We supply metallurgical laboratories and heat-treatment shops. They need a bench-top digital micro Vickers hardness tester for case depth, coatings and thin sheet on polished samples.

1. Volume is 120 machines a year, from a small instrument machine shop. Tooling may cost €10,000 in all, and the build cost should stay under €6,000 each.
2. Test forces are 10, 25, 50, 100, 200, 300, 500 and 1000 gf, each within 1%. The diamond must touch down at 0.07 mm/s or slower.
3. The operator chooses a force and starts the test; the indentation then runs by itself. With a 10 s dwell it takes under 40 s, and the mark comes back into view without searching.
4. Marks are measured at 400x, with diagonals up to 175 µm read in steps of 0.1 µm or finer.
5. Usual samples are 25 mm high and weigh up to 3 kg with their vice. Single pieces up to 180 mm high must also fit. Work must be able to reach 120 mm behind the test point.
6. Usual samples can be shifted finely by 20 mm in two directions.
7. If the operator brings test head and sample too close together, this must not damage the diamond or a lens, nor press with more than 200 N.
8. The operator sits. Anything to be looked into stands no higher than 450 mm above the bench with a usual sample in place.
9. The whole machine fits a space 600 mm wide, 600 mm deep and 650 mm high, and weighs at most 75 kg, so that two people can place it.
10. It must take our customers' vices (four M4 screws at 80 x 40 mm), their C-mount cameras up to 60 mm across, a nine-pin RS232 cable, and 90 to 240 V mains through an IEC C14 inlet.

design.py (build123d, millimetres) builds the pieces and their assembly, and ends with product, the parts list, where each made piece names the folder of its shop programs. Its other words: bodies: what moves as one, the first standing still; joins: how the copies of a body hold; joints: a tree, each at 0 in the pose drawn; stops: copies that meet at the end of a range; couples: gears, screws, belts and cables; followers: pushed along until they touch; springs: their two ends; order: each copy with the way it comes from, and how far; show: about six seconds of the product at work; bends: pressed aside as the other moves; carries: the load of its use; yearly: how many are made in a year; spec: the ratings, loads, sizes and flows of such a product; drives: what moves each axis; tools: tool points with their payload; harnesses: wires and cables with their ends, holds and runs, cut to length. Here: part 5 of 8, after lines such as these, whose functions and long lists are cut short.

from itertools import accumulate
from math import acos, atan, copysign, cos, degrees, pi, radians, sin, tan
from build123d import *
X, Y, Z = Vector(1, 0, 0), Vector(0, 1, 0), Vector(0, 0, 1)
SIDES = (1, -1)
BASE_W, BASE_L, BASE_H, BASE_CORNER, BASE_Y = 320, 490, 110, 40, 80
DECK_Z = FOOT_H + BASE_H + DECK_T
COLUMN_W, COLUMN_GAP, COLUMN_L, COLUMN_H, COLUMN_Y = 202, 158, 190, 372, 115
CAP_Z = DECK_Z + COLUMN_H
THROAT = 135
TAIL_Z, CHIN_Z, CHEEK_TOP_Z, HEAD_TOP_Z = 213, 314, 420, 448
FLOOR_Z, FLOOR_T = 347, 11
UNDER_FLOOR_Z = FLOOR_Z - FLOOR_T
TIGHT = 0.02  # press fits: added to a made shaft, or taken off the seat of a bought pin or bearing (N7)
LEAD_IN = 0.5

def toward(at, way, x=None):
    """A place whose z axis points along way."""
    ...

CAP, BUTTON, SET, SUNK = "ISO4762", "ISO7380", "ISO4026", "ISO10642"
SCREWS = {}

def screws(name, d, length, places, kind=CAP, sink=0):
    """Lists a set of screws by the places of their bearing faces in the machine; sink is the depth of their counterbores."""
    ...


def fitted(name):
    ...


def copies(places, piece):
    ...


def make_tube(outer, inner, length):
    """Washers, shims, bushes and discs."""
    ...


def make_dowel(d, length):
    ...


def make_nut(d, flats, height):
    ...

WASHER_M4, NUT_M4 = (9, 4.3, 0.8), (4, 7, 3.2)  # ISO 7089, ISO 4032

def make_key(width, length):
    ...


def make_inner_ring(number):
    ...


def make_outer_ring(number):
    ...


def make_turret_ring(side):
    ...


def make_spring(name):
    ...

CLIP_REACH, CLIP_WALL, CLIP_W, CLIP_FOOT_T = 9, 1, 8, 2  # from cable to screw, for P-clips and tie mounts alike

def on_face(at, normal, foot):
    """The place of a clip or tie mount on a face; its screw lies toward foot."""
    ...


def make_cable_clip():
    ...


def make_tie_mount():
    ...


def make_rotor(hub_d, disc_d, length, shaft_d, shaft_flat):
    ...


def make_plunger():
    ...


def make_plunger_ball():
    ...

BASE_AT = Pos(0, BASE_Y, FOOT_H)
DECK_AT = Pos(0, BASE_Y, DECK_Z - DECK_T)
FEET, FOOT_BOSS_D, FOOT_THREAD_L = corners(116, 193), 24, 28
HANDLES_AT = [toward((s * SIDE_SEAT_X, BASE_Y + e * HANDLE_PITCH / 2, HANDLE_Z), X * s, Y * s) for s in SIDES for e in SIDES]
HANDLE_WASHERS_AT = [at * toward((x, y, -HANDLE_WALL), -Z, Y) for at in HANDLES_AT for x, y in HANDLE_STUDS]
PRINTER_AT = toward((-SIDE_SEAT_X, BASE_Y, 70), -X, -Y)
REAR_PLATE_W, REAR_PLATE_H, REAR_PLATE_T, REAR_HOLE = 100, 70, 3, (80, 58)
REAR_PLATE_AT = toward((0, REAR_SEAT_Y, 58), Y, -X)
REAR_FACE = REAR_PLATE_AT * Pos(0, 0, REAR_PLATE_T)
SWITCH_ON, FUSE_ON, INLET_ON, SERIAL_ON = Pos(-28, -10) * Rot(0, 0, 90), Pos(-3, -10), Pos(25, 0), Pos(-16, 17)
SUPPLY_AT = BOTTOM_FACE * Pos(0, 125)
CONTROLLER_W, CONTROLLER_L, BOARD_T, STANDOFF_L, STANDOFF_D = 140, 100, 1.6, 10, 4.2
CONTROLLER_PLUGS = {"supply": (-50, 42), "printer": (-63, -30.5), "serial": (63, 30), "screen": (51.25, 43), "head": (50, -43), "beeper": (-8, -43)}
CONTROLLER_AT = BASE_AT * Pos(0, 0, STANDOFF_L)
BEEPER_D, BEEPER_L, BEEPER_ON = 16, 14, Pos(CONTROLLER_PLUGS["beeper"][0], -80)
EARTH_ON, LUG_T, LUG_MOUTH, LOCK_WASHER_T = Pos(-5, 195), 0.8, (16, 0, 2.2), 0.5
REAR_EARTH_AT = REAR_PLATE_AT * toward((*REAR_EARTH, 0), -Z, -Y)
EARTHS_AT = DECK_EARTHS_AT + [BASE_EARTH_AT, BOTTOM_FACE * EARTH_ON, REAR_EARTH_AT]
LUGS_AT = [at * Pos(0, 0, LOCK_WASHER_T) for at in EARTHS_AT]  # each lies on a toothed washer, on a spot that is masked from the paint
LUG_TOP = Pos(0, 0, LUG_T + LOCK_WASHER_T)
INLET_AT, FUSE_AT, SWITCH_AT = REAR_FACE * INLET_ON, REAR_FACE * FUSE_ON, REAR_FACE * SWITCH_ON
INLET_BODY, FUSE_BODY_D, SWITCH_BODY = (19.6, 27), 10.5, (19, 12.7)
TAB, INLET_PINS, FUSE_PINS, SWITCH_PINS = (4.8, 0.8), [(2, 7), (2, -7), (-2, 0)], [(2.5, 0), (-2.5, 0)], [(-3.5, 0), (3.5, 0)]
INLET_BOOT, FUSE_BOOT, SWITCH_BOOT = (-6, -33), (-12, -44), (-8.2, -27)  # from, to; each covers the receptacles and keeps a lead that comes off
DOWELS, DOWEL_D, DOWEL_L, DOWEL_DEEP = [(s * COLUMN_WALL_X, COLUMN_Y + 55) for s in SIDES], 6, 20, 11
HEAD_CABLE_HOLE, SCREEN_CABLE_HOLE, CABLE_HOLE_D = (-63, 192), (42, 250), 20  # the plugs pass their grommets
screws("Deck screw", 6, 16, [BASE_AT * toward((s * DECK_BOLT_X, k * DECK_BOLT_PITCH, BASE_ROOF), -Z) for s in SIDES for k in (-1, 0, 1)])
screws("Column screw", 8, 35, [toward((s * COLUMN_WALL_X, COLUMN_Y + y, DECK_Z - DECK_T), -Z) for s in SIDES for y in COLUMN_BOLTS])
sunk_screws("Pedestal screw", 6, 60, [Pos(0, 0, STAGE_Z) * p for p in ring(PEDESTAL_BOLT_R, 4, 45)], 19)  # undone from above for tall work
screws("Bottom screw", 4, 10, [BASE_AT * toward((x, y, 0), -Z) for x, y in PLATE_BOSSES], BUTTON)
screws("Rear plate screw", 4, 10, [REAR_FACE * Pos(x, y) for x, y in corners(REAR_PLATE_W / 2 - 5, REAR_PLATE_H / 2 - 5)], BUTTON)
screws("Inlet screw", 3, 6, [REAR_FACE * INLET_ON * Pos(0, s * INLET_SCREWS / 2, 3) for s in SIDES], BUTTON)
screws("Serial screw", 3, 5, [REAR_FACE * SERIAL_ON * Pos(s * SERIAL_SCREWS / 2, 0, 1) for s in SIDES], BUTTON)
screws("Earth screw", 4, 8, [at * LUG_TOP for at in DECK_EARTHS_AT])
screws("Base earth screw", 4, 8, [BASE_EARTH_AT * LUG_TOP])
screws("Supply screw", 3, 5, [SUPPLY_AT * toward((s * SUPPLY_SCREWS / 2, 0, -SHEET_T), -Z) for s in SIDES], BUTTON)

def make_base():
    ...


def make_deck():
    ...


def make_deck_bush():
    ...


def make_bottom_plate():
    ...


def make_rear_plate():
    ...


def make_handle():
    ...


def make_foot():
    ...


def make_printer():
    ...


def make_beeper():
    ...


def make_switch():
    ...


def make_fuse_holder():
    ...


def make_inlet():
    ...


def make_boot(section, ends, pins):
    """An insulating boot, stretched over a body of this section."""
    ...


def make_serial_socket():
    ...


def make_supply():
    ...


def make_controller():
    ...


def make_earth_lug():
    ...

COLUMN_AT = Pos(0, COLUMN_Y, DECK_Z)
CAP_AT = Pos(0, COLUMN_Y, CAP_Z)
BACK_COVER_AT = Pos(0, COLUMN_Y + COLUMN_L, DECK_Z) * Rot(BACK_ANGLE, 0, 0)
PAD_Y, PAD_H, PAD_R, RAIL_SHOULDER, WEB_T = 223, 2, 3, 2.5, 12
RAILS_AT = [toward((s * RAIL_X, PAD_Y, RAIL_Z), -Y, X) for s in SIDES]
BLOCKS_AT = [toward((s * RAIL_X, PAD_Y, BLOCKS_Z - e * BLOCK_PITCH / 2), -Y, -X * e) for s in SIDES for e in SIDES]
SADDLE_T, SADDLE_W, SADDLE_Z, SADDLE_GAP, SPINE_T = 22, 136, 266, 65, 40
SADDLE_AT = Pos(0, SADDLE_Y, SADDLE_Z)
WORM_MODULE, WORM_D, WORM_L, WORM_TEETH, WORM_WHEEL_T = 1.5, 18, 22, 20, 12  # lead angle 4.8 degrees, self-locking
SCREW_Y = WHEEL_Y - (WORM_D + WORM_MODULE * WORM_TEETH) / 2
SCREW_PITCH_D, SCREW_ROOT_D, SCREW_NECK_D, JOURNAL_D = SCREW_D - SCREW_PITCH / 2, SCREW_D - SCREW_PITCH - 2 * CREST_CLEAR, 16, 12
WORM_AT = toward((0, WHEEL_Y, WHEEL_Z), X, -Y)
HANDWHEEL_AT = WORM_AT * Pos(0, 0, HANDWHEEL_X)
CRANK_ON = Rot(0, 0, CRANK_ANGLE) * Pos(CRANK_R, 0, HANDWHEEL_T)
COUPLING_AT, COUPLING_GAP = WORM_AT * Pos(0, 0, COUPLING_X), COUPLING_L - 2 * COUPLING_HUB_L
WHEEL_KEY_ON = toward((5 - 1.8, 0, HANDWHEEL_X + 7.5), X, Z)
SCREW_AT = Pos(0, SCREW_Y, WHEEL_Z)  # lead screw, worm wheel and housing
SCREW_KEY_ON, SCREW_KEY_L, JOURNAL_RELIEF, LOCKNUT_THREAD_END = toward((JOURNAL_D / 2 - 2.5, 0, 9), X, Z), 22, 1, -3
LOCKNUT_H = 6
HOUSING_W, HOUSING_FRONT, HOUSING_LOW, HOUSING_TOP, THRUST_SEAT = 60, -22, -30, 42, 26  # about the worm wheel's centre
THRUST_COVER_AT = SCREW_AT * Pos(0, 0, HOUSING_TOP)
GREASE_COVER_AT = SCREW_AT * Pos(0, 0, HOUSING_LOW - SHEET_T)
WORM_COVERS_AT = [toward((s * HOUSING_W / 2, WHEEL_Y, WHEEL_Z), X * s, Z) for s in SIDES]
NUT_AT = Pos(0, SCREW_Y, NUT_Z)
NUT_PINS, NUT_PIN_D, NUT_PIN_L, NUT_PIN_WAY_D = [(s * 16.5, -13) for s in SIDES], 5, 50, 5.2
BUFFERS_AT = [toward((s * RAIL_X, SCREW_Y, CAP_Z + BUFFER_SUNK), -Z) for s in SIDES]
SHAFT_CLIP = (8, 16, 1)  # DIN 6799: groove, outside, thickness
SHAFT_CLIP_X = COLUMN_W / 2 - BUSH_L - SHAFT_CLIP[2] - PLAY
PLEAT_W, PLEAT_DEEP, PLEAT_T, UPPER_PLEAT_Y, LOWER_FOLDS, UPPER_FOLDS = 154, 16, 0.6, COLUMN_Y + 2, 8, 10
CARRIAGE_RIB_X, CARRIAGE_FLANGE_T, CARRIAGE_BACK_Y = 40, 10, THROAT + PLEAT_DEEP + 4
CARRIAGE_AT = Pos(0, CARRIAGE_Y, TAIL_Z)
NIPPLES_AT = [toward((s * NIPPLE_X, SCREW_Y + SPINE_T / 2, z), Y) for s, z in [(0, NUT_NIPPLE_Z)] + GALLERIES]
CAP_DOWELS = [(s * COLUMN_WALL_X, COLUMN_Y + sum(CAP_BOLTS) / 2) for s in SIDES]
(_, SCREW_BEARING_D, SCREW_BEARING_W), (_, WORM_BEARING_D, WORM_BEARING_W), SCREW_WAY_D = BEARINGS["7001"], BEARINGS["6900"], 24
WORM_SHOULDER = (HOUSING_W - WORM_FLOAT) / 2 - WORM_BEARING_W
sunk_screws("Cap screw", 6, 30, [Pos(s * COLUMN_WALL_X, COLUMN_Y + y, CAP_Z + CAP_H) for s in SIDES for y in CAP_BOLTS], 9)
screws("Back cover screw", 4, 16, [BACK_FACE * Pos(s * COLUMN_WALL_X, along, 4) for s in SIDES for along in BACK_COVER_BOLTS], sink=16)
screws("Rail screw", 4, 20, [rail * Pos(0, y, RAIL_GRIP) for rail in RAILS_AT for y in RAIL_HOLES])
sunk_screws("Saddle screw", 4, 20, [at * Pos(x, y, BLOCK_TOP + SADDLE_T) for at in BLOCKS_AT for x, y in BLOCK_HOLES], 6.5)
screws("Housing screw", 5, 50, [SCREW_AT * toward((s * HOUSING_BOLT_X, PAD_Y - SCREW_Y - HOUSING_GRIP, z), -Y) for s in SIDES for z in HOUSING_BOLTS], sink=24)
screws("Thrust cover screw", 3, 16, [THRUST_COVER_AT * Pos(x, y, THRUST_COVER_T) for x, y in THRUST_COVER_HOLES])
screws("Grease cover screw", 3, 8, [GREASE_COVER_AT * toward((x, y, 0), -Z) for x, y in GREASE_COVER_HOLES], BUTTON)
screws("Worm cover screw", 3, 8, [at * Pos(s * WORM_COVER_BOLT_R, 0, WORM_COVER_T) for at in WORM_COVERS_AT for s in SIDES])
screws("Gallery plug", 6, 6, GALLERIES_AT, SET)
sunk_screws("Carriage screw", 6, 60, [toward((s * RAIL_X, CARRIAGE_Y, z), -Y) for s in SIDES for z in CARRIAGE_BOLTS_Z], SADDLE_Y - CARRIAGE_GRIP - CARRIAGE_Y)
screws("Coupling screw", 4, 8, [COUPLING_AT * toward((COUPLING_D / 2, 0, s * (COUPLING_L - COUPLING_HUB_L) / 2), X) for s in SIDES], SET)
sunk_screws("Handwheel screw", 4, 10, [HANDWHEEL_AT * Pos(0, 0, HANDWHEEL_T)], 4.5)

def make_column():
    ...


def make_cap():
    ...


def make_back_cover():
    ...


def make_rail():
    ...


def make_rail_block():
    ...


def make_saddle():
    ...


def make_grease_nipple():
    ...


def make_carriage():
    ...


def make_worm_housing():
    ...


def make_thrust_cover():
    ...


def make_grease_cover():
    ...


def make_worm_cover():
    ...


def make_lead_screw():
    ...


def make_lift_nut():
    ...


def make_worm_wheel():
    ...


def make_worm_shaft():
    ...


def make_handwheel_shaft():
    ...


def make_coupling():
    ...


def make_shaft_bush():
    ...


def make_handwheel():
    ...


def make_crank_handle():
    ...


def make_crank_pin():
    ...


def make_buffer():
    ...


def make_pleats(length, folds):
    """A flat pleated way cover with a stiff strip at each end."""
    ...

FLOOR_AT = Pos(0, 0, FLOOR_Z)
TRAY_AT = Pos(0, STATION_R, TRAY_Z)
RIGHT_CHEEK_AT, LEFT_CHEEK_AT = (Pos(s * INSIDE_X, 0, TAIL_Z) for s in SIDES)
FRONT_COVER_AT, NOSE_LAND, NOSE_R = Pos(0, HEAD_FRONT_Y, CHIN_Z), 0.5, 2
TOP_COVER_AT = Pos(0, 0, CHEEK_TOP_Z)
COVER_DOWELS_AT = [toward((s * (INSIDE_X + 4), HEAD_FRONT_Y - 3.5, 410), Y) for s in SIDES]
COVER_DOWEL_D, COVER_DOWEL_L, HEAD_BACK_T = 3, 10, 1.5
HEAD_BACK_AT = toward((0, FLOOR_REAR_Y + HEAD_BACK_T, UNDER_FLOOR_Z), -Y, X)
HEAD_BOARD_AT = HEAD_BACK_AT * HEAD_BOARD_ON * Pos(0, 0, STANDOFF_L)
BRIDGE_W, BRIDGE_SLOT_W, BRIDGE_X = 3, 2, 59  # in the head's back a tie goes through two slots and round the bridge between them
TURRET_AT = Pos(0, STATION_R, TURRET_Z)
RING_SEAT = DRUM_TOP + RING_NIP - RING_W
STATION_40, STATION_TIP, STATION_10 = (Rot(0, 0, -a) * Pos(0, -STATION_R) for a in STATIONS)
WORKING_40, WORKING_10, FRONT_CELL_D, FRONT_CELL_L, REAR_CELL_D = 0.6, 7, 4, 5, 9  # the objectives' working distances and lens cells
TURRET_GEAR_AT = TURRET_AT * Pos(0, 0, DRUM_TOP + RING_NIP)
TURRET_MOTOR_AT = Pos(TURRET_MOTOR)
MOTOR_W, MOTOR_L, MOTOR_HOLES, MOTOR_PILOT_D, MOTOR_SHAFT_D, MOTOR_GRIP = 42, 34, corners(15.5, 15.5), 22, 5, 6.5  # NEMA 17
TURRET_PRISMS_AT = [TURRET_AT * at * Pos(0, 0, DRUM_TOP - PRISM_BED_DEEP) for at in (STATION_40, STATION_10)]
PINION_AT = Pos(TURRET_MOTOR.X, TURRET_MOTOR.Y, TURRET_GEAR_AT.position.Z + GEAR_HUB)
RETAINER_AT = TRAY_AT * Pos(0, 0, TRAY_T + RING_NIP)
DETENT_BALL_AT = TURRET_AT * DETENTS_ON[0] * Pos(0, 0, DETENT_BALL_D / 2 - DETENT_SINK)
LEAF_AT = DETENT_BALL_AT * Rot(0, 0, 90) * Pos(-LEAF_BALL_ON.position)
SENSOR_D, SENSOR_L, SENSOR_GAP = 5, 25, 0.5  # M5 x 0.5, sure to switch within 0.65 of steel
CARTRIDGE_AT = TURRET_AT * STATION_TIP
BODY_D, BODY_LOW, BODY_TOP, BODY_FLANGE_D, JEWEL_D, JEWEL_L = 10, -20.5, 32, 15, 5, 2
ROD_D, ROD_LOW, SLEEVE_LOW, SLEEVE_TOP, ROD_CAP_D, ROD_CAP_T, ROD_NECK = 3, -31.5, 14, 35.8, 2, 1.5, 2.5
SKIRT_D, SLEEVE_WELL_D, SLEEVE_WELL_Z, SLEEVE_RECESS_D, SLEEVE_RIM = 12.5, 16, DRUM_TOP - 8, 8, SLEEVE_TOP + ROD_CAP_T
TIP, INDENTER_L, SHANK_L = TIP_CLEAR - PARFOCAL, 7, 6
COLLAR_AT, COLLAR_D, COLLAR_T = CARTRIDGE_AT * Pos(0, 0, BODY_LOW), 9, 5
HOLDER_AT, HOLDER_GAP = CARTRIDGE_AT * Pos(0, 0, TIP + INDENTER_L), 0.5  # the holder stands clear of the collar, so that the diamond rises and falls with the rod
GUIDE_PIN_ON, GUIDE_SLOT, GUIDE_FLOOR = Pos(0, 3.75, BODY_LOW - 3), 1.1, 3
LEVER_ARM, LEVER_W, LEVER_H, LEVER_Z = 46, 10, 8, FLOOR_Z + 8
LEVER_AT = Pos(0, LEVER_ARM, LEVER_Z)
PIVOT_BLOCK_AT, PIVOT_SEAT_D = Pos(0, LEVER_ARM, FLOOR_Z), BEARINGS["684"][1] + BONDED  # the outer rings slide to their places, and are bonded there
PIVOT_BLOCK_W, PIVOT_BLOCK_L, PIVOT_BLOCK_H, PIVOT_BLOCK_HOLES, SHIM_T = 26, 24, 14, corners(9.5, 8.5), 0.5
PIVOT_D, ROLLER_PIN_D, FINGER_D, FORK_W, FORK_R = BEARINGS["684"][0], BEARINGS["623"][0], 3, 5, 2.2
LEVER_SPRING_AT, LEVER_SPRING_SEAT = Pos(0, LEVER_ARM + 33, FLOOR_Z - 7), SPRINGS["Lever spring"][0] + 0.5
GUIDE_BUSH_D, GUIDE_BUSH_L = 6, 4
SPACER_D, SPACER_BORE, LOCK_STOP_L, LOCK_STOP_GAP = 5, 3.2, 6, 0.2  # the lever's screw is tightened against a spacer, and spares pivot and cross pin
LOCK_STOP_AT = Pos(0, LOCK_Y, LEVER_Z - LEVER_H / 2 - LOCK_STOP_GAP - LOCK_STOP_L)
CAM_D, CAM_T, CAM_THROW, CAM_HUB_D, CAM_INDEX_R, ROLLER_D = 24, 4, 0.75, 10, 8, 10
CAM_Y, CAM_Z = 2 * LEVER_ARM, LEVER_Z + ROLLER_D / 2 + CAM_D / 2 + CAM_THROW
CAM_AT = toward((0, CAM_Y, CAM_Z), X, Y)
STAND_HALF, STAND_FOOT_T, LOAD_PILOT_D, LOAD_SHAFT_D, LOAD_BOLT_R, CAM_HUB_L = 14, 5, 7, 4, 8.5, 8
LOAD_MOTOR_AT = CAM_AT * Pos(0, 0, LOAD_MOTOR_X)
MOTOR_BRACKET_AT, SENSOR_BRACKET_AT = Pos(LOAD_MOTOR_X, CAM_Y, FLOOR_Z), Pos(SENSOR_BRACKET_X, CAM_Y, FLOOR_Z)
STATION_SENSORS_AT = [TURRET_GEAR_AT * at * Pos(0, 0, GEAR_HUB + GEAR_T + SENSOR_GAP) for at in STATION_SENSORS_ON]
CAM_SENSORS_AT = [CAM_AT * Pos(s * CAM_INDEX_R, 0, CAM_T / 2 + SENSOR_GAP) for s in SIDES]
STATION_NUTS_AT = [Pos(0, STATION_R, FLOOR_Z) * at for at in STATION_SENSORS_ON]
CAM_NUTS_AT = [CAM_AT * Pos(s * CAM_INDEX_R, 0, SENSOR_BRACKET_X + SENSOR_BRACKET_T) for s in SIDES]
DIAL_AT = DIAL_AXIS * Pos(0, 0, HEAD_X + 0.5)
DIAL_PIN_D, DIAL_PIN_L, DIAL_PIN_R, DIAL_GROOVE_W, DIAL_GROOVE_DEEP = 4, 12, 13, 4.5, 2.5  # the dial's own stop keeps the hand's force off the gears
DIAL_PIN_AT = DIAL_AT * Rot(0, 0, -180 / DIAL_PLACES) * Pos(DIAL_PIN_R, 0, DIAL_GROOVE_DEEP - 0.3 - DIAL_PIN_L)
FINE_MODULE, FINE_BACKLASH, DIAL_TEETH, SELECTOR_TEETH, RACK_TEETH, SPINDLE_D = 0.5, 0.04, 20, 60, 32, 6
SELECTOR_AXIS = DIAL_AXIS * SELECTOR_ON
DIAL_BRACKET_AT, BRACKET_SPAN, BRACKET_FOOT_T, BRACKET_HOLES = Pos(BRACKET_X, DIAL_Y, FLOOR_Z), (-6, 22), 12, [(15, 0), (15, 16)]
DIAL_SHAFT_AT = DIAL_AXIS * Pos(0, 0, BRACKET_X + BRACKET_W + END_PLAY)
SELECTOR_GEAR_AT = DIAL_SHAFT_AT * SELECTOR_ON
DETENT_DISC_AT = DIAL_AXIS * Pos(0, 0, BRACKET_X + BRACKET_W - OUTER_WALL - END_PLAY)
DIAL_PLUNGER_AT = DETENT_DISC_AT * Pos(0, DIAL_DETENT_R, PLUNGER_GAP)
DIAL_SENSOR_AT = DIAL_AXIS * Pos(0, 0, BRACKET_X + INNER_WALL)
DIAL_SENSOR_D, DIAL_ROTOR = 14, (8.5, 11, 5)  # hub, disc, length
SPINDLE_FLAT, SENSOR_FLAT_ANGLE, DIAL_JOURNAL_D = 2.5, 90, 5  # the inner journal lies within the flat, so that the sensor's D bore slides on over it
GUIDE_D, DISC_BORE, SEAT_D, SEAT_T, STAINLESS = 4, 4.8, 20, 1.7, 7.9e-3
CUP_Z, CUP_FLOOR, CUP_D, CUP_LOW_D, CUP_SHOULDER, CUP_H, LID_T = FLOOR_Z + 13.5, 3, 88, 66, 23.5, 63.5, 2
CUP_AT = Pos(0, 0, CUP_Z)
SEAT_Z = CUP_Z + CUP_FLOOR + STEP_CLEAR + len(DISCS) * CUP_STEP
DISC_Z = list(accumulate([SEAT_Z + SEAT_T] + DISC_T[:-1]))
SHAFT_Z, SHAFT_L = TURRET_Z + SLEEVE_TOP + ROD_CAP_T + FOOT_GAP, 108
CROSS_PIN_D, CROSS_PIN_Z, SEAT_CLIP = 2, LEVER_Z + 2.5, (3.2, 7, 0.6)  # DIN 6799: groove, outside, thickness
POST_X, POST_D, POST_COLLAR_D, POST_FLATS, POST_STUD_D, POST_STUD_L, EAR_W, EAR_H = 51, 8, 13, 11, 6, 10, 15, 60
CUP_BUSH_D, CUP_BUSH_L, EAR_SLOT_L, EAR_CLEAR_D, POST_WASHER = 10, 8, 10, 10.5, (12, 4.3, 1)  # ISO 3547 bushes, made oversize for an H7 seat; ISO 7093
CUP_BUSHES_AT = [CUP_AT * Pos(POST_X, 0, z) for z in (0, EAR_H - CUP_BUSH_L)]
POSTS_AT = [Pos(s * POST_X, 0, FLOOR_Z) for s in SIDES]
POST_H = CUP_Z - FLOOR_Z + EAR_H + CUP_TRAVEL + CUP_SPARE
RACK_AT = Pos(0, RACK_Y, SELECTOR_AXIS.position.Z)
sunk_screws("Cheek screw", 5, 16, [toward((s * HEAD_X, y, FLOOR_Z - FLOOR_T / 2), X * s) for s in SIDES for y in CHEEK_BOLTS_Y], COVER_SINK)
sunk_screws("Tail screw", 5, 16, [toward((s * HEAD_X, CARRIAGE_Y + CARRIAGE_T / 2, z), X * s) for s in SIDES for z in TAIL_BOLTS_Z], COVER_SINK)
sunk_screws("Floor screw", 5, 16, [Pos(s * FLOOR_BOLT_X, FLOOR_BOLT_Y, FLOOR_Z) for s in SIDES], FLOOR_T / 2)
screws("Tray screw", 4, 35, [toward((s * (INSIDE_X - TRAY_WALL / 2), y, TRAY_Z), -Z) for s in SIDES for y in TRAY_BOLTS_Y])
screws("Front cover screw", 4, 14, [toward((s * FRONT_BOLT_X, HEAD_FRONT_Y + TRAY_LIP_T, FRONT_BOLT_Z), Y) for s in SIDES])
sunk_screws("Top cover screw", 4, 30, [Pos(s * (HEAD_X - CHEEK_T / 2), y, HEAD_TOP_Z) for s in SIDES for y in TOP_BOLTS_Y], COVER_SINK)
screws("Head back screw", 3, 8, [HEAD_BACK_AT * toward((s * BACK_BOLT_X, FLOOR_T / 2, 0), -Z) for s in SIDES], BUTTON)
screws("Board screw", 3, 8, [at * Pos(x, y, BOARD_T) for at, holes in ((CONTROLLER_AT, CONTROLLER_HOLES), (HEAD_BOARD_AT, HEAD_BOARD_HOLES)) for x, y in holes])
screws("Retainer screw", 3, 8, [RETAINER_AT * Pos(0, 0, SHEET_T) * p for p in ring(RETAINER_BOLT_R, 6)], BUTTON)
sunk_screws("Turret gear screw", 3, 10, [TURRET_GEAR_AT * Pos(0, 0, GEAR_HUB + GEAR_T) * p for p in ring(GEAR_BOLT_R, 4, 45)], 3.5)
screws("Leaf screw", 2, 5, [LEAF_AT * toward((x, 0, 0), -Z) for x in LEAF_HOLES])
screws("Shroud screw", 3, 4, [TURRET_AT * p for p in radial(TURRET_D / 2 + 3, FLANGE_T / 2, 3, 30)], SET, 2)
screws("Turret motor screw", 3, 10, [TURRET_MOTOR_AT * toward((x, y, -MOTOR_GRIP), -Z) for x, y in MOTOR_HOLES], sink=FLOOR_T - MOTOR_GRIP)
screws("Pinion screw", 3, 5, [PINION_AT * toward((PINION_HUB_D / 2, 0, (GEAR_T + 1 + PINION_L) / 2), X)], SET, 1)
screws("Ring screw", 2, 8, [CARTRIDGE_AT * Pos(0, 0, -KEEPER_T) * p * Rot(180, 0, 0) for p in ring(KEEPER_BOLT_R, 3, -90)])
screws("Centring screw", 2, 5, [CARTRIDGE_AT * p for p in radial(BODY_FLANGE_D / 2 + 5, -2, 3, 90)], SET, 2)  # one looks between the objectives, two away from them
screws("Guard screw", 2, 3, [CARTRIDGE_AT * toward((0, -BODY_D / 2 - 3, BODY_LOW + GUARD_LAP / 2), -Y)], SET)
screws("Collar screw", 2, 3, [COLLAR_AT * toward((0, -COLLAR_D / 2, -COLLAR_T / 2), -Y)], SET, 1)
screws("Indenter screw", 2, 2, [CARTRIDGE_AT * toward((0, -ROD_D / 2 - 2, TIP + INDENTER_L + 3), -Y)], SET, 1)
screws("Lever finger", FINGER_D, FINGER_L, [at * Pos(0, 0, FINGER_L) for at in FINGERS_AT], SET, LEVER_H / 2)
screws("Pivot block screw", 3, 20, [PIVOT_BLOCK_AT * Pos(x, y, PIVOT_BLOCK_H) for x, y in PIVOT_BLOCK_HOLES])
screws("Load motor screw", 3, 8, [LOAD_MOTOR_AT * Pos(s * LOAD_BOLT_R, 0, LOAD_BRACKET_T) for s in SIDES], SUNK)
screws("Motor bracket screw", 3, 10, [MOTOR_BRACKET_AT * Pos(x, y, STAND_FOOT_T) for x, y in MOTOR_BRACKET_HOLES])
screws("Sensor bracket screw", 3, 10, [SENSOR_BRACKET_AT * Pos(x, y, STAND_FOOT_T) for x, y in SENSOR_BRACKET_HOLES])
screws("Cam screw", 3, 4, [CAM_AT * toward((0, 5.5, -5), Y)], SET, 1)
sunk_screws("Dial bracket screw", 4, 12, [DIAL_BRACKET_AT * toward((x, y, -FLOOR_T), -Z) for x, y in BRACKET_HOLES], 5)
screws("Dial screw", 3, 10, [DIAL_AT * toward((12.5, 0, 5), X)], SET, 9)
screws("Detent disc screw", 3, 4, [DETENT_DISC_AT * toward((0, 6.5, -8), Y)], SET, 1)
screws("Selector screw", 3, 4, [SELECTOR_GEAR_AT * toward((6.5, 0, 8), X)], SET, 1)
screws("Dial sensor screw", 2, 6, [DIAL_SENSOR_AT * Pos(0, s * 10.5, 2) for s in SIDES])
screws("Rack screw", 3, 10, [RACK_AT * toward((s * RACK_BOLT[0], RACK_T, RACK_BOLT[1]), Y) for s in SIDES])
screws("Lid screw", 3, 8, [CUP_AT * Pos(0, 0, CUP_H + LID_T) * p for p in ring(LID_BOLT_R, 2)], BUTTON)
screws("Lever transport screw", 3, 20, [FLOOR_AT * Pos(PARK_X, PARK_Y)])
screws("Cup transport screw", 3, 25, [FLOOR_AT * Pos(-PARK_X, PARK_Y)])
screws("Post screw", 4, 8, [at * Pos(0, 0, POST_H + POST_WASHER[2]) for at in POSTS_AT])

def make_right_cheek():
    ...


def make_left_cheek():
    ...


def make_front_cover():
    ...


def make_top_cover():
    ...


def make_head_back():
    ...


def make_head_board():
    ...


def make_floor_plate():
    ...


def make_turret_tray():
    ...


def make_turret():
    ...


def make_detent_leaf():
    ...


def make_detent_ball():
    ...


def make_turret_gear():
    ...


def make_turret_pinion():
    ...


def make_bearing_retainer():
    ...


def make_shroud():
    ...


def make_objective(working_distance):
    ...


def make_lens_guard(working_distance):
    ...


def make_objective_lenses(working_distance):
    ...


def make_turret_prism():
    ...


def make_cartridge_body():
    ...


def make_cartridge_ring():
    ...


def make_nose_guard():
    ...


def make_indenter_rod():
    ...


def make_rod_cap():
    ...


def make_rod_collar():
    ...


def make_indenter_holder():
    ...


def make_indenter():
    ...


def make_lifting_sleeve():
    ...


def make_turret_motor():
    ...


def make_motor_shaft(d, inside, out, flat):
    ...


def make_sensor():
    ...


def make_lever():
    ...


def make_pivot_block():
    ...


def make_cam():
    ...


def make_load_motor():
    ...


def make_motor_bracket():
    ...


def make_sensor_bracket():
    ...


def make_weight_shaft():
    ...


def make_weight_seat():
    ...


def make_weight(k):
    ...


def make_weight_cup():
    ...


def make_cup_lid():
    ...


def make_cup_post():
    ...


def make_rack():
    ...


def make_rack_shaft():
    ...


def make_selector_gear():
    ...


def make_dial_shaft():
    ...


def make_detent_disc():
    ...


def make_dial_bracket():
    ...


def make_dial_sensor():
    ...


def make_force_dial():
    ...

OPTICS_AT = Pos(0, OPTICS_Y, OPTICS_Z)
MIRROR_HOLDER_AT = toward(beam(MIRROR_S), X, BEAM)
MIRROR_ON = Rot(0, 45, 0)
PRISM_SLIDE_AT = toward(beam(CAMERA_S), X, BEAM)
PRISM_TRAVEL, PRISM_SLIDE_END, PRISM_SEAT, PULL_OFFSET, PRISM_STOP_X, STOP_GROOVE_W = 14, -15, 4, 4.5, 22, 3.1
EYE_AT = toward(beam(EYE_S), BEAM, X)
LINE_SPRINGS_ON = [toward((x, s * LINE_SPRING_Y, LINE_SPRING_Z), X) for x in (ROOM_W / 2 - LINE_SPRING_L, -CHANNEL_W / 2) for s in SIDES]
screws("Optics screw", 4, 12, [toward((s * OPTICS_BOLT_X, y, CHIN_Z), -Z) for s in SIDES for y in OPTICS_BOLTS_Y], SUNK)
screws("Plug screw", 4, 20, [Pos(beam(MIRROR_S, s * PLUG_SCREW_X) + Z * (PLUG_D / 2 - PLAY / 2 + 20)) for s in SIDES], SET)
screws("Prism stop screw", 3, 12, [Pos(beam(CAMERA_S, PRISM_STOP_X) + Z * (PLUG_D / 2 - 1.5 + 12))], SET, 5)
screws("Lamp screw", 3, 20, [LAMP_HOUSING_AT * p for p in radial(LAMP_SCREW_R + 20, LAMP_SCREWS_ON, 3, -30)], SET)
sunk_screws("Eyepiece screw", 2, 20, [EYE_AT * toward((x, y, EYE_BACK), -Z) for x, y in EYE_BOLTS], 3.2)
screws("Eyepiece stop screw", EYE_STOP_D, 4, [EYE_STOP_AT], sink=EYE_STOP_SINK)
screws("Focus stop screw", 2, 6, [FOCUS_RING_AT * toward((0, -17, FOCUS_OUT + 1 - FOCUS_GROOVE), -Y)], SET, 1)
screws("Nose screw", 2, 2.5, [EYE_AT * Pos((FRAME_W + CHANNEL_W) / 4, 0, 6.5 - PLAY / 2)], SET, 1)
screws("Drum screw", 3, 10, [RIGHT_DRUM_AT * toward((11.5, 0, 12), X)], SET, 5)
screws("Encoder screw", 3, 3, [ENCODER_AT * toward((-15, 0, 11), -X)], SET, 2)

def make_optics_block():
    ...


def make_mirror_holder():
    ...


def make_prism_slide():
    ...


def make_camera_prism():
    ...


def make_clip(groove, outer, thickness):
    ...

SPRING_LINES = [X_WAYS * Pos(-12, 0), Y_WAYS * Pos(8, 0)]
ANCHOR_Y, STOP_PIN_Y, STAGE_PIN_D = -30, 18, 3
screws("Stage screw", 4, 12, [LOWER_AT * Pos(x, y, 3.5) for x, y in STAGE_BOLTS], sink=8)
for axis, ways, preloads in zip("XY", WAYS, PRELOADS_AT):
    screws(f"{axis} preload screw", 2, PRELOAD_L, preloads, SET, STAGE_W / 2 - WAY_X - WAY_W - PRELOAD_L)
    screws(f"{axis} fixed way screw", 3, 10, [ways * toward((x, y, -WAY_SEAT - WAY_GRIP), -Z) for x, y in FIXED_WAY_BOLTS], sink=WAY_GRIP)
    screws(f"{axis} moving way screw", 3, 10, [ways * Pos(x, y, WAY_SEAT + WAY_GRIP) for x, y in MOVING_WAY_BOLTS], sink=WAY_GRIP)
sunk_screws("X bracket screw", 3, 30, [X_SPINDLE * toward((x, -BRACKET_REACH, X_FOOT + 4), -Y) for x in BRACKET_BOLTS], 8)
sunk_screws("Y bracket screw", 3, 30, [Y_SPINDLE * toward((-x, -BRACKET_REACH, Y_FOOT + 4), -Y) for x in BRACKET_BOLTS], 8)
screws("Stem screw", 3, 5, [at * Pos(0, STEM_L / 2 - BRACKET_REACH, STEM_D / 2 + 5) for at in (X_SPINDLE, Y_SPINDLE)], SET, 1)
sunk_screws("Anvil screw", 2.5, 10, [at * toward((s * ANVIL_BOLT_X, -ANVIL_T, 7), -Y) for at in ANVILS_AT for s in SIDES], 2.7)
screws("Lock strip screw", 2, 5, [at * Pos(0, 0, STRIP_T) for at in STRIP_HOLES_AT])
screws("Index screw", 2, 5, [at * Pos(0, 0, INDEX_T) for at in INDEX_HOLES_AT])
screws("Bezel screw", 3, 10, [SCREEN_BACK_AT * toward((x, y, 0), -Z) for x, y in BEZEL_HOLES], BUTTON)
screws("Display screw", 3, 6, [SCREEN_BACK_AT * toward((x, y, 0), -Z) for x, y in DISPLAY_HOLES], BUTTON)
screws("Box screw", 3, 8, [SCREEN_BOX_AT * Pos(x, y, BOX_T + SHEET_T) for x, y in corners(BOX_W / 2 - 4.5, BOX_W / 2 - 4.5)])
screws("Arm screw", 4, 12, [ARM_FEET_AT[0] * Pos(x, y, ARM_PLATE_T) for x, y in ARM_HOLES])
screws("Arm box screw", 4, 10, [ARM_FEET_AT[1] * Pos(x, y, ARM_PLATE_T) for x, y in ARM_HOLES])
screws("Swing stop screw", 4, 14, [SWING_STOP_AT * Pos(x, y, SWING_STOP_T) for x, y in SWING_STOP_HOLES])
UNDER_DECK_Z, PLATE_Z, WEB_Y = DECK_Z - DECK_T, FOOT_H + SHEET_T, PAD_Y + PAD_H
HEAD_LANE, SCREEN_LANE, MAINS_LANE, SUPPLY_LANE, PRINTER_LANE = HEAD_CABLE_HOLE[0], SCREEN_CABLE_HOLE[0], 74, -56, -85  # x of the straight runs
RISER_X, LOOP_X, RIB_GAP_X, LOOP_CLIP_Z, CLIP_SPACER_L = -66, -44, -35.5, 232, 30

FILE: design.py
CABLE_CLIPS = {
    "deck front": on_face((HEAD_LANE, 10, UNDER_DECK_Z), -Z, X), "deck rear": on_face((HEAD_LANE, 120, UNDER_DECK_Z), -Z, X),
    "riser": on_face((RISER_X, WEB_Y - CLIP_SPACER_L, LOOP_CLIP_Z - CLIP_W - 1), -Y, X), "web": on_face((LOOP_X, WEB_Y, LOOP_CLIP_Z), -Y, -X),
    "carriage low": on_face((LOOP_X, CARRIAGE_BACK_Y, TAIL_Z + 7), Y, -X), "carriage high": on_face((RIB_GAP_X, CARRIAGE_BACK_Y, SADDLE_Z + 6), Y, -X),
    "head plate": on_face((CONTROLLER_PLUGS["head"][0], -5, PLATE_Z), Z, X)}
TIE_MOUNTS = {
    "mains rear": on_face((48, 284, UNDER_DECK_Z), -Z, -Y), "mains deck": on_face((MAINS_LANE, 250, UNDER_DECK_Z), -Z, -X),
    "serial deck": on_face((16, 222, UNDER_DECK_Z), -Z, -X), "screen deck": on_face((SCREEN_LANE, 155, UNDER_DECK_Z), -Z, X),
    "printer deck": on_face((PRINTER_LANE, 40, UNDER_DECK_Z), -Z, X),
    "column low": on_face((SCREEN_LANE, WEB_Y + WEB_T, 195), Y, -X), "column high": on_face((SCREEN_LANE, WEB_Y + WEB_T, 340), Y, -X),
    "floor front": on_face((40, -20, FLOOR_Z), Z, -X), "floor middle": on_face((46, 16, FLOOR_Z), Z, -X), "floor rear": on_face((BRIDGE_X, 36, FLOOR_Z), Z, -X),
    "left front": on_face((-45, 20, FLOOR_Z), Z, -Y), "left rear": on_face((-61, 75, FLOOR_Z), Z, X),
    "mains plate": on_face((MAINS_LANE, 240, PLATE_Z), Z, X), "terminals": on_face((48, 268, PLATE_Z), Z, Y),
    "supply rear": on_face((SUPPLY_LANE, 232, PLATE_Z), Z, -X), "supply front": on_face((SUPPLY_LANE, 158, PLATE_Z), Z, -X),
    "serial plate": on_face((30, 142, PLATE_Z), Z, Y), "screen plate": on_face((84, 95, PLATE_Z), Z, X), "printer plate": on_face((PRINTER_LANE, 30, PLATE_Z), Z, -X)}
HOLDERS = CABLE_CLIPS | TIE_MOUNTS
ON_PLATE = ["head plate", "mains plate", "terminals", "supply rear", "supply front", "serial plate", "screen plate", "printer plate"]
ON_FLOOR = ["floor front", "floor middle", "floor rear", "left front", "left rear"]
HOLDER_SCREWS = {"Clip screw": (8, BUTTON, [name for name in HOLDERS if name not in ON_PLATE + ["riser"]]), "Plate clip screw": (5, BUTTON, ON_PLATE),
                 "Loop clip screw": (CLIP_SPACER_L + 10, CAP, ["riser"])}
CLIP_SPACER_AT = CABLE_CLIPS["riser"] * Pos(-CLIP_REACH, 0, -CLIP_SPACER_L)

for holder_screw, (shank, head_kind, holders) in HOLDER_SCREWS.items():
    screws(holder_screw, 3, shank, [HOLDERS[name] * Pos(-CLIP_REACH, 0, CLIP_FOOT_T) for name in holders], head_kind)


# ---------------------------------------------------------------- the machine
THRUST_BEARINGS_AT = [SCREW_AT * Pos(0, 0, THRUST_SEAT + k * SCREW_BEARING_W) for k in range(2)]
TOP_BEARING_AT = Pos(0, SCREW_Y, CAP_Z)
WORM_BEARINGS_AT = [at * Pos(0, 0, WORM_SHOULDER - HOUSING_W / 2) for at in WORM_COVERS_AT]
PIVOT_BEARINGS_AT = [LEVER_AT * toward((s * (LEVER_W / 2 + SHIM_T), 0, 0), X * s) for s in SIDES]
TURRET_RING_AT = TURRET_AT * Pos(0, 0, RING_SEAT)
ROLLER_AT = toward((-CAM_T / 2, CAM_Y, LEVER_Z), X)
ROLLER_SHIMS_AT = [ROLLER_AT * Pos(0, 0, z) for z in (-SHIM_T, CAM_T)]  # they back the inner ring against the fork, and keep the outer ring clear of it
SLEEVE_SPRING_AT = CARTRIDGE_AT * Pos(0, 0, SLEEVE_WELL_Z)
STAGE_SPRINGS_AT = [at * toward((0, ANCHOR_Y + 1.5, 0), Y) for at in SPRING_LINES]
LINE_SPRINGS_AT = [EYE_AT * p for p in LINE_SPRINGS_ON]

if __name__ == "__main__":
    assembly = Compound(children=[
        BASE_AT * make_base(),  # Base-1
        DECK_AT * make_deck(),  # Deck-1
        *fitted("Deck screw"),  # Deck screw
        *copies([Pos(x, y, DECK_Z) for x, y in (HEAD_CABLE_HOLE, SCREEN_CABLE_HOLE)], make_deck_bush()),  # Deck grommet
        *copies(CABLE_CLIPS.values(), make_cable_clip()),  # Cable clip
        *copies(TIE_MOUNTS.values(), make_tie_mount()),  # Tie mount
        *fitted("Plate clip screw"),  # Plate clip screw
        *fitted("Clip screw"),  # Clip screw
        CLIP_SPACER_AT * make_tube(SPACER_D, SPACER_BORE, CLIP_SPACER_L),  # Clip spacer-1
        *fitted("Loop clip screw"),  # Loop clip screw
        *copies(HANDLES_AT, make_handle()),  # Handle
        *copies(HANDLE_WASHERS_AT, make_tube(*WASHER_M4)),  # Handle washer
        *copies([at * Pos(0, 0, WASHER_M4[2]) for at in HANDLE_WASHERS_AT], make_nut(*NUT_M4)),  # Handle nut
        *copies([Pos(x, BASE_Y + y, 0) for x, y in FEET], make_foot()),  # Foot
        *copies([BASE_AT * Pos(x, y, -4) for x, y in FEET], make_nut(8, 13, 4)),  # Foot nut
        PRINTER_AT * make_printer(),  # Printer-1
        REAR_PLATE_AT * make_rear_plate(),  # Rear plate-1
        *fitted("Rear plate screw"),  # Rear plate screw
        REAR_FACE * SWITCH_ON * make_switch(),  # Mains switch-1
        REAR_FACE * FUSE_ON * make_fuse_holder(),  # Fuse holder-1
        REAR_PLATE_AT * FUSE_ON * Pos(0, 0, -3) * make_nut(12, 14, 3),  # Fuse nut-1
        REAR_FACE * INLET_ON * make_inlet(),  # Mains inlet-1
        *fitted("Inlet screw"),  # Inlet screw
        INLET_AT * make_boot(RectangleRounded(*INLET_BODY, 2), INLET_BOOT, INLET_PINS),  # Inlet boot-1
        FUSE_AT * make_boot(Circle(FUSE_BODY_D / 2), FUSE_BOOT, FUSE_PINS),  # Fuse boot-1
        SWITCH_AT * make_boot(Rectangle(*SWITCH_BODY), SWITCH_BOOT, SWITCH_PINS),  # Switch boot-1
        REAR_FACE * SERIAL_ON * make_serial_socket(),  # Serial socket-1
        *fitted("Serial screw"),  # Serial screw
        BASE_AT * make_bottom_plate(),  # Bottom plate-1
        *fitted("Bottom screw"),  # Bottom screw
        SUPPLY_AT * make_supply(),  # Power supply-1
        *fitted("Supply screw"),  # Supply screw

        *copies([p * Pos(0, 0, -BOARD_T - STANDOFF_L) for p in SCREWS["Board screw"][4]], make_tube(STANDOFF_D, 3, STANDOFF_L)),  # Standoff
        CONTROLLER_AT * make_controller(),  # Controller board-1
        *fitted("Board screw"),  # Board screw
        *copies([BASE_AT * EARTH_ON, REAR_EARTH_AT * Pos(0, 0, -REAR_PLATE_T)], make_tube(4, 0, 12)),  # Earth stud
        *copies(LUGS_AT, make_earth_lug()),  # Earth lug
        *copies(EARTHS_AT, make_tube(8, 4.3, LOCK_WASHER_T)),  # Earth washer
        *copies([at * LUG_TOP for at in EARTHS_AT[-2:]], make_nut(*NUT_M4)),  # Earth nut
        *fitted("Earth screw"),  # Earth screw
        *fitted("Base earth screw"),  # Base earth screw
        BASE_AT * BEEPER_ON * make_beeper(),  # Beeper-1

        COLUMN_AT * make_column(),  # Column-1
        *fitted("Column screw"),  # Column screw
        *copies([Pos(x, y, z - DOWEL_L / 2) for z, pair in ((DECK_Z, DOWELS), (CAP_Z, CAP_DOWELS)) for x, y in pair], make_dowel(DOWEL_D, DOWEL_L)),  # Column dowel
        CAP_AT * make_cap(),  # Column cap-1
        *fitted("Cap screw"),  # Cap screw
        BACK_COVER_AT * make_back_cover(),  # Back cover-1
        *fitted("Back cover screw"),  # Back cover screw
        *copies(RAILS_AT, make_rail()),  # Rail
        *fitted("Rail screw"),  # Rail screw
        *copies(BLOCKS_AT, make_rail_block()),  # Rail block
        SCREW_AT * make_worm_housing(),  # Worm housing-1
        *fitted("Housing screw"),  # Housing screw
        THRUST_COVER_AT * make_thrust_cover(),  # Thrust cover-1
        *fitted("Thrust cover screw"),  # Thrust cover screw
        GREASE_COVER_AT * make_grease_cover(),  # Grease cover-1
        *fitted("Grease cover screw"),  # Grease cover screw
        *copies(WORM_COVERS_AT, make_worm_cover()),  # Worm cover
        *fitted("Worm cover screw"),  # Worm cover screw
        *copies(BUFFERS_AT, make_buffer()),  # Buffer
        SCREW_AT * make_lead_screw(),  # Lead screw-1
        *copies(THRUST_BEARINGS_AT, make_inner_ring("7001")),  # Thrust bearing inner
        *copies(THRUST_BEARINGS_AT, make_outer_ring("7001")),  # Thrust bearing outer
        TOP_BEARING_AT * make_inner_ring("6001"),  # Top bearing inner-1
        TOP_BEARING_AT * make_outer_ring("6001"),  # Top bearing outer-1
        SCREW_AT * make_worm_wheel(),  # Worm wheel-1
        SCREW_AT * SCREW_KEY_ON * make_key(4, SCREW_KEY_L),  # Wheel key-1
        SCREW_AT * Pos(0, 0, -WORM_WHEEL_T / 2 - LOCKNUT_H) * make_nut(JOURNAL_D, 18, LOCKNUT_H),  # Locknut-1
        WORM_AT * make_worm_shaft(),  # Worm shaft-1
        *copies(WORM_BEARINGS_AT, make_inner_ring("6900")),  # Worm bearing inner
        *copies(WORM_BEARINGS_AT, make_outer_ring("6900")),  # Worm bearing outer
        COUPLING_AT * make_coupling(),  # Coupling-1
        *fitted("Coupling screw"),  # Coupling screw
        WORM_AT * make_handwheel_shaft(),  # Handwheel shaft-1
        WORM_AT * Pos(0, 0, SHAFT_CLIP_X) * make_clip(*SHAFT_CLIP),  # Shaft clip-1
        WORM_AT * Pos(0, 0, COLUMN_W / 2) * make_shaft_bush(),  # Shaft bush-1
        HANDWHEEL_AT * make_handwheel(),  # Handwheel-1
        WORM_AT * WHEEL_KEY_ON * make_key(3, 8),  # Handwheel key-1
        *fitted("Handwheel screw"),  # Handwheel screw
        HANDWHEEL_AT * CRANK_ON * make_crank_handle(),  # Crank handle-1
        HANDWHEEL_AT * CRANK_ON * make_crank_pin(),  # Crank pin-1
        NUT_AT * make_lift_nut(),  # Lift nut-1
        *copies([NUT_AT * Pos(x, y, LEAD_IN) for x, y in NUT_PINS], make_dowel(NUT_PIN_D, NUT_PIN_L)),  # Nut pin
        SADDLE_AT * make_saddle(),  # Saddle-1
        *copies(NIPPLES_AT, make_grease_nipple()),  # Grease nipple
        *fitted("Gallery plug"),  # Gallery plug
        *fitted("Saddle screw"),  # Saddle screw
        CARRIAGE_AT * make_carriage(),  # Carriage-1
        *fitted("Carriage screw"),  # Carriage screw
        Pos(0, THROAT, DECK_Z) * make_pleats(TAIL_Z - DECK_Z, LOWER_FOLDS),  # Lower bellows-1
        Pos(0, UPPER_PLEAT_Y, UNDER_FLOOR_Z) * make_pleats(CAP_Z - UNDER_FLOOR_Z, UPPER_FOLDS),  # Upper bellows-1

        FLOOR_AT * make_floor_plate(),  # Floor plate-1
        *fitted("Floor screw"),  # Floor screw
        RIGHT_CHEEK_AT * make_right_cheek(),  # Right cheek-1
        LEFT_CHEEK_AT * make_left_cheek(),  # Left cheek-1
        *fitted("Cheek screw"),  # Cheek screw
        *fitted("Tail screw"),  # Tail screw
        FRONT_COVER_AT * make_front_cover(),  # Front cover-1
        *copies(COVER_DOWELS_AT, make_dowel(COVER_DOWEL_D, COVER_DOWEL_L)),  # Cover dowel
        *fitted("Front cover screw"),  # Front cover screw
        TOP_COVER_AT * make_top_cover(),  # Top cover-1
        *fitted("Top cover screw"),  # Top cover screw
        HEAD_BACK_AT * make_head_back(),  # Head back-1
        *fitted("Head back screw"),  # Head back screw
        HEAD_BOARD_AT * make_head_board(),  # Head board-1
        TRAY_AT * make_turret_tray(),  # Turret tray-1
        *fitted("Tray screw"),  # Tray screw

        TURRET_AT * make_turret(),  # Turret-1
        TURRET_RING_AT * make_turret_ring(-1),  # Turret bearing inner-1
        TURRET_RING_AT * make_turret_ring(1),  # Turret bearing outer-1
        RETAINER_AT * make_bearing_retainer(),  # Bearing retainer-1
        *fitted("Retainer screw"),  # Retainer screw
        TURRET_GEAR_AT * make_turret_gear(),  # Turret gear-1
        *fitted("Turret gear screw"),  # Turret gear screw
        TURRET_MOTOR_AT * make_turret_motor(),  # Turret motor-1
        TURRET_MOTOR_AT * make_motor_shaft(MOTOR_SHAFT_D, 28, 24, 15),  # Turret motor shaft-1
        *fitted("Turret motor screw"),  # Turret motor screw
        PINION_AT * make_turret_pinion(),  # Turret pinion-1
        *fitted("Pinion screw"),  # Pinion screw
        LEAF_AT * make_detent_leaf(),  # Detent leaf-1
        DETENT_BALL_AT * make_detent_ball(),  # Detent ball-1
        *fitted("Leaf screw"),  # Leaf screw
        *copies(STATION_SENSORS_AT + CAM_SENSORS_AT, make_sensor()),  # Proximity sensor
        *copies(STATION_NUTS_AT + CAM_NUTS_AT, make_nut(SENSOR_D, 8, 2.5)),  # Sensor nut
        TURRET_AT * make_shroud(),  # Shroud-1
        *fitted("Shroud screw"),  # Shroud screw
        TURRET_AT * STATION_40 * make_objective(WORKING_40),  # Objective 40x-1
        TURRET_AT * STATION_40 * make_objective_lenses(WORKING_40),  # Objective 40x lenses-1
        TURRET_AT * STATION_10 * make_objective(WORKING_10),  # Objective 10x-1
        TURRET_AT * STATION_10 * make_objective_lenses(WORKING_10),  # Objective 10x lenses-1
        TURRET_AT * STATION_40 * make_lens_guard(WORKING_40),  # Lens guard 40x-1
        TURRET_AT * STATION_10 * make_lens_guard(WORKING_10),  # Lens guard 10x-1
        *copies(TURRET_PRISMS_AT, make_turret_prism()),  # Turret prism
        CARTRIDGE_AT * make_cartridge_body(),  # Cartridge body-1
        *copies([CARTRIDGE_AT * Pos(0, 0, z) for z in (BODY_LOW, BODY_TOP - JEWEL_L)], make_tube(JEWEL_D, ROD_D, JEWEL_L)),  # Jewel bush
        CARTRIDGE_AT * GUIDE_PIN_ON * make_dowel(1, 6),  # Guide pin-1
        CARTRIDGE_AT * make_cartridge_ring(),  # Cartridge ring-1
        *fitted("Ring screw"),  # Ring screw
        *fitted("Centring screw"),  # Centring screw
        CARTRIDGE_AT * make_nose_guard(),  # Nose guard-1
        *fitted("Guard screw"),  # Guard screw
        CARTRIDGE_AT * make_indenter_rod(),  # Indenter rod-1
        CARTRIDGE_AT * Pos(0, 0, SLEEVE_TOP) * make_rod_cap(),  # Rod cap-1
        COLLAR_AT * make_rod_collar(),  # Rod collar-1
        *fitted("Collar screw"),  # Collar screw
        HOLDER_AT * make_indenter_holder(),  # Indenter holder-1
        CARTRIDGE_AT * Pos(0, 0, TIP) * make_indenter(),  # Indenter-1
        *fitted("Indenter screw"),  # Indenter screw
        CARTRIDGE_AT * make_lifting_sleeve(),  # Lifting sleeve-1
        SLEEVE_SPRING_AT * make_spring("Sleeve spring"),  # Sleeve spring-1

        LEVER_AT * make_lever(),  # Lever-1
        *fitted("Lever finger"),  # Lever finger
        LEVER_AT * toward((-10, 0, 0), X) * make_dowel(PIVOT_D, 20),  # Pivot pin-1
        *copies([at * Pos(0, 0, -SHIM_T) for at in PIVOT_BEARINGS_AT], make_tube(5.6, PIVOT_D + 0.1, SHIM_T)),  # Pivot shim
        *copies(PIVOT_BEARINGS_AT, make_inner_ring("684")),  # Pivot bearing inner
        *copies(PIVOT_BEARINGS_AT, make_outer_ring("684")),  # Pivot bearing outer
        PIVOT_BLOCK_AT * make_pivot_block(),  # Pivot block-1
        *fitted("Pivot block screw"),  # Pivot block screw
        LEVER_SPRING_AT * make_spring("Lever spring"),  # Lever spring-1
        toward((-LEVER_W / 2, CAM_Y, LEVER_Z), X) * make_dowel(ROLLER_PIN_D, LEVER_W),  # Roller pin-1
        *copies(ROLLER_SHIMS_AT, make_tube(5, ROLLER_PIN_D + 0.1, SHIM_T)),  # Roller shim
        ROLLER_AT * make_inner_ring("623"),  # Roller inner-1
        ROLLER_AT * make_outer_ring("623"),  # Roller outer-1
        CAM_AT * make_cam(),  # Cam-1
        *fitted("Cam screw"),  # Cam screw
        LOAD_MOTOR_AT * make_load_motor(),  # Load motor-1
        LOAD_MOTOR_AT * toward((0, 0, 0), -Z, Y) * make_motor_shaft(LOAD_SHAFT_D, 17.5, 14, 10),  # Load motor shaft-1
        *fitted("Load motor screw"),  # Load motor screw
        MOTOR_BRACKET_AT * make_motor_bracket(),  # Motor bracket-1
        *fitted("Motor bracket screw"),  # Motor bracket screw
        SENSOR_BRACKET_AT * make_sensor_bracket(),  # Sensor bracket-1
        *fitted("Sensor bracket screw"),  # Sensor bracket screw
        Pos(0, 0, SHAFT_Z) * make_weight_shaft(),  # Weight shaft-1
        Pos(0, 0, SEAT_Z) * make_weight_seat(),  # Weight seat-1
        Pos(0, 0, SEAT_Z - SEAT_CLIP[2]) * make_clip(*SEAT_CLIP),  # Seat clip-1
        toward((-6, 0, CROSS_PIN_Z), X) * make_dowel(CROSS_PIN_D, 12),  # Cross pin-1
        FLOOR_AT * Pos(0, 0, -GUIDE_BUSH_L) * make_tube(GUIDE_BUSH_D + TIGHT, GUIDE_D, GUIDE_BUSH_L),  # Guide bush-1
        Pos(0, 0, DISC_Z[0]) * make_weight(0),  # Weight 25 g-1
        Pos(0, 0, DISC_Z[1]) * make_weight(1),  # Weight 50 g-1
        Pos(0, 0, DISC_Z[2]) * make_weight(2),  # Weight 100 g small-1
        Pos(0, 0, DISC_Z[3]) * make_weight(3),  # Weight 100 g large-1
        Pos(0, 0, DISC_Z[4]) * make_weight(4),  # Weight 200 g-1
        Pos(0, 0, DISC_Z[5]) * make_weight(5),  # Weight 500 g-1
        CUP_AT * make_weight_cup(),  # Weight cup-1
        *copies(CUP_BUSHES_AT, make_tube(CUP_BUSH_D + TIGHT, POST_D, CUP_BUSH_L)),  # Cup bush
        CUP_AT * Pos(0, 0, CUP_H) * make_cup_lid(),  # Cup lid-1
        *fitted("Lid screw"),  # Lid screw
        *copies(POSTS_AT, make_cup_post()),  # Cup post
        *copies([at * Pos(0, 0, POST_H) for at in POSTS_AT], make_tube(*POST_WASHER)),  # Post washer
        *fitted("Post screw"),  # Post screw
        LOCK_STOP_AT * make_tube(SPACER_D, SPACER_BORE, LOCK_STOP_L),  # Lock spacer-1
        *fitted("Lever transport screw"),  # Lever transport screw
        *fitted("Cup transport screw"),  # Cup transport screw
        RACK_AT * make_rack(),  # Rack-1
        *fitted("Rack screw"),  # Rack screw
        SELECTOR_AXIS * make_rack_shaft(),  # Rack shaft-1

        SELECTOR_GEAR_AT * make_selector_gear(),  # Selector gear-1
        *fitted("Selector screw"),  # Selector screw
        DIAL_SHAFT_AT * make_dial_shaft(),  # Dial shaft-1
        DETENT_DISC_AT * make_detent_disc(),  # Detent disc-1
        *fitted("Detent disc screw"),  # Detent disc screw
        DIAL_BRACKET_AT * make_dial_bracket(),  # Dial bracket-1
        *fitted("Dial bracket screw"),  # Dial bracket screw
        DIAL_PLUNGER_AT * make_plunger(),  # Plunger-1
        DIAL_PLUNGER_AT * make_plunger_ball(),  # Plunger ball-1
        DIAL_SENSOR_AT * make_dial_sensor(),  # Dial sensor-1
        DIAL_SENSOR_AT * Rot(0, 0, SENSOR_FLAT_ANGLE) * make_rotor(*DIAL_ROTOR, SPINDLE_D, SPINDLE_FLAT),  # Dial sensor rotor-1
        *fitted("Dial sensor screw"),  # Dial sensor screw
        DIAL_PIN_AT * make_dowel(DIAL_PIN_D, DIAL_PIN_L),  # Dial stop pin-1
        DIAL_AT * make_force_dial(),  # Force dial-1
        *fitted("Dial screw"),  # Dial screw

        OPTICS_AT * make_optics_block(),  # Optics block-1
        *fitted("Optics screw"),  # Optics screw
        MIRROR_HOLDER_AT * make_mirror_holder(),  # Mirror holder-1
        MIRROR_HOLDER_AT * MIRROR_ON * make_tube(15, 0, 1),  # Half mirror-1
        *fitted("Plug screw"),  # Plug screw
        PRISM_SLIDE_AT * make_prism_slide(),  # Prism slide-1
        PRISM_SLIDE_AT * Pos(0, 0, PRISM_TRAVEL) * make_camera_prism(),  # Camera prism-1
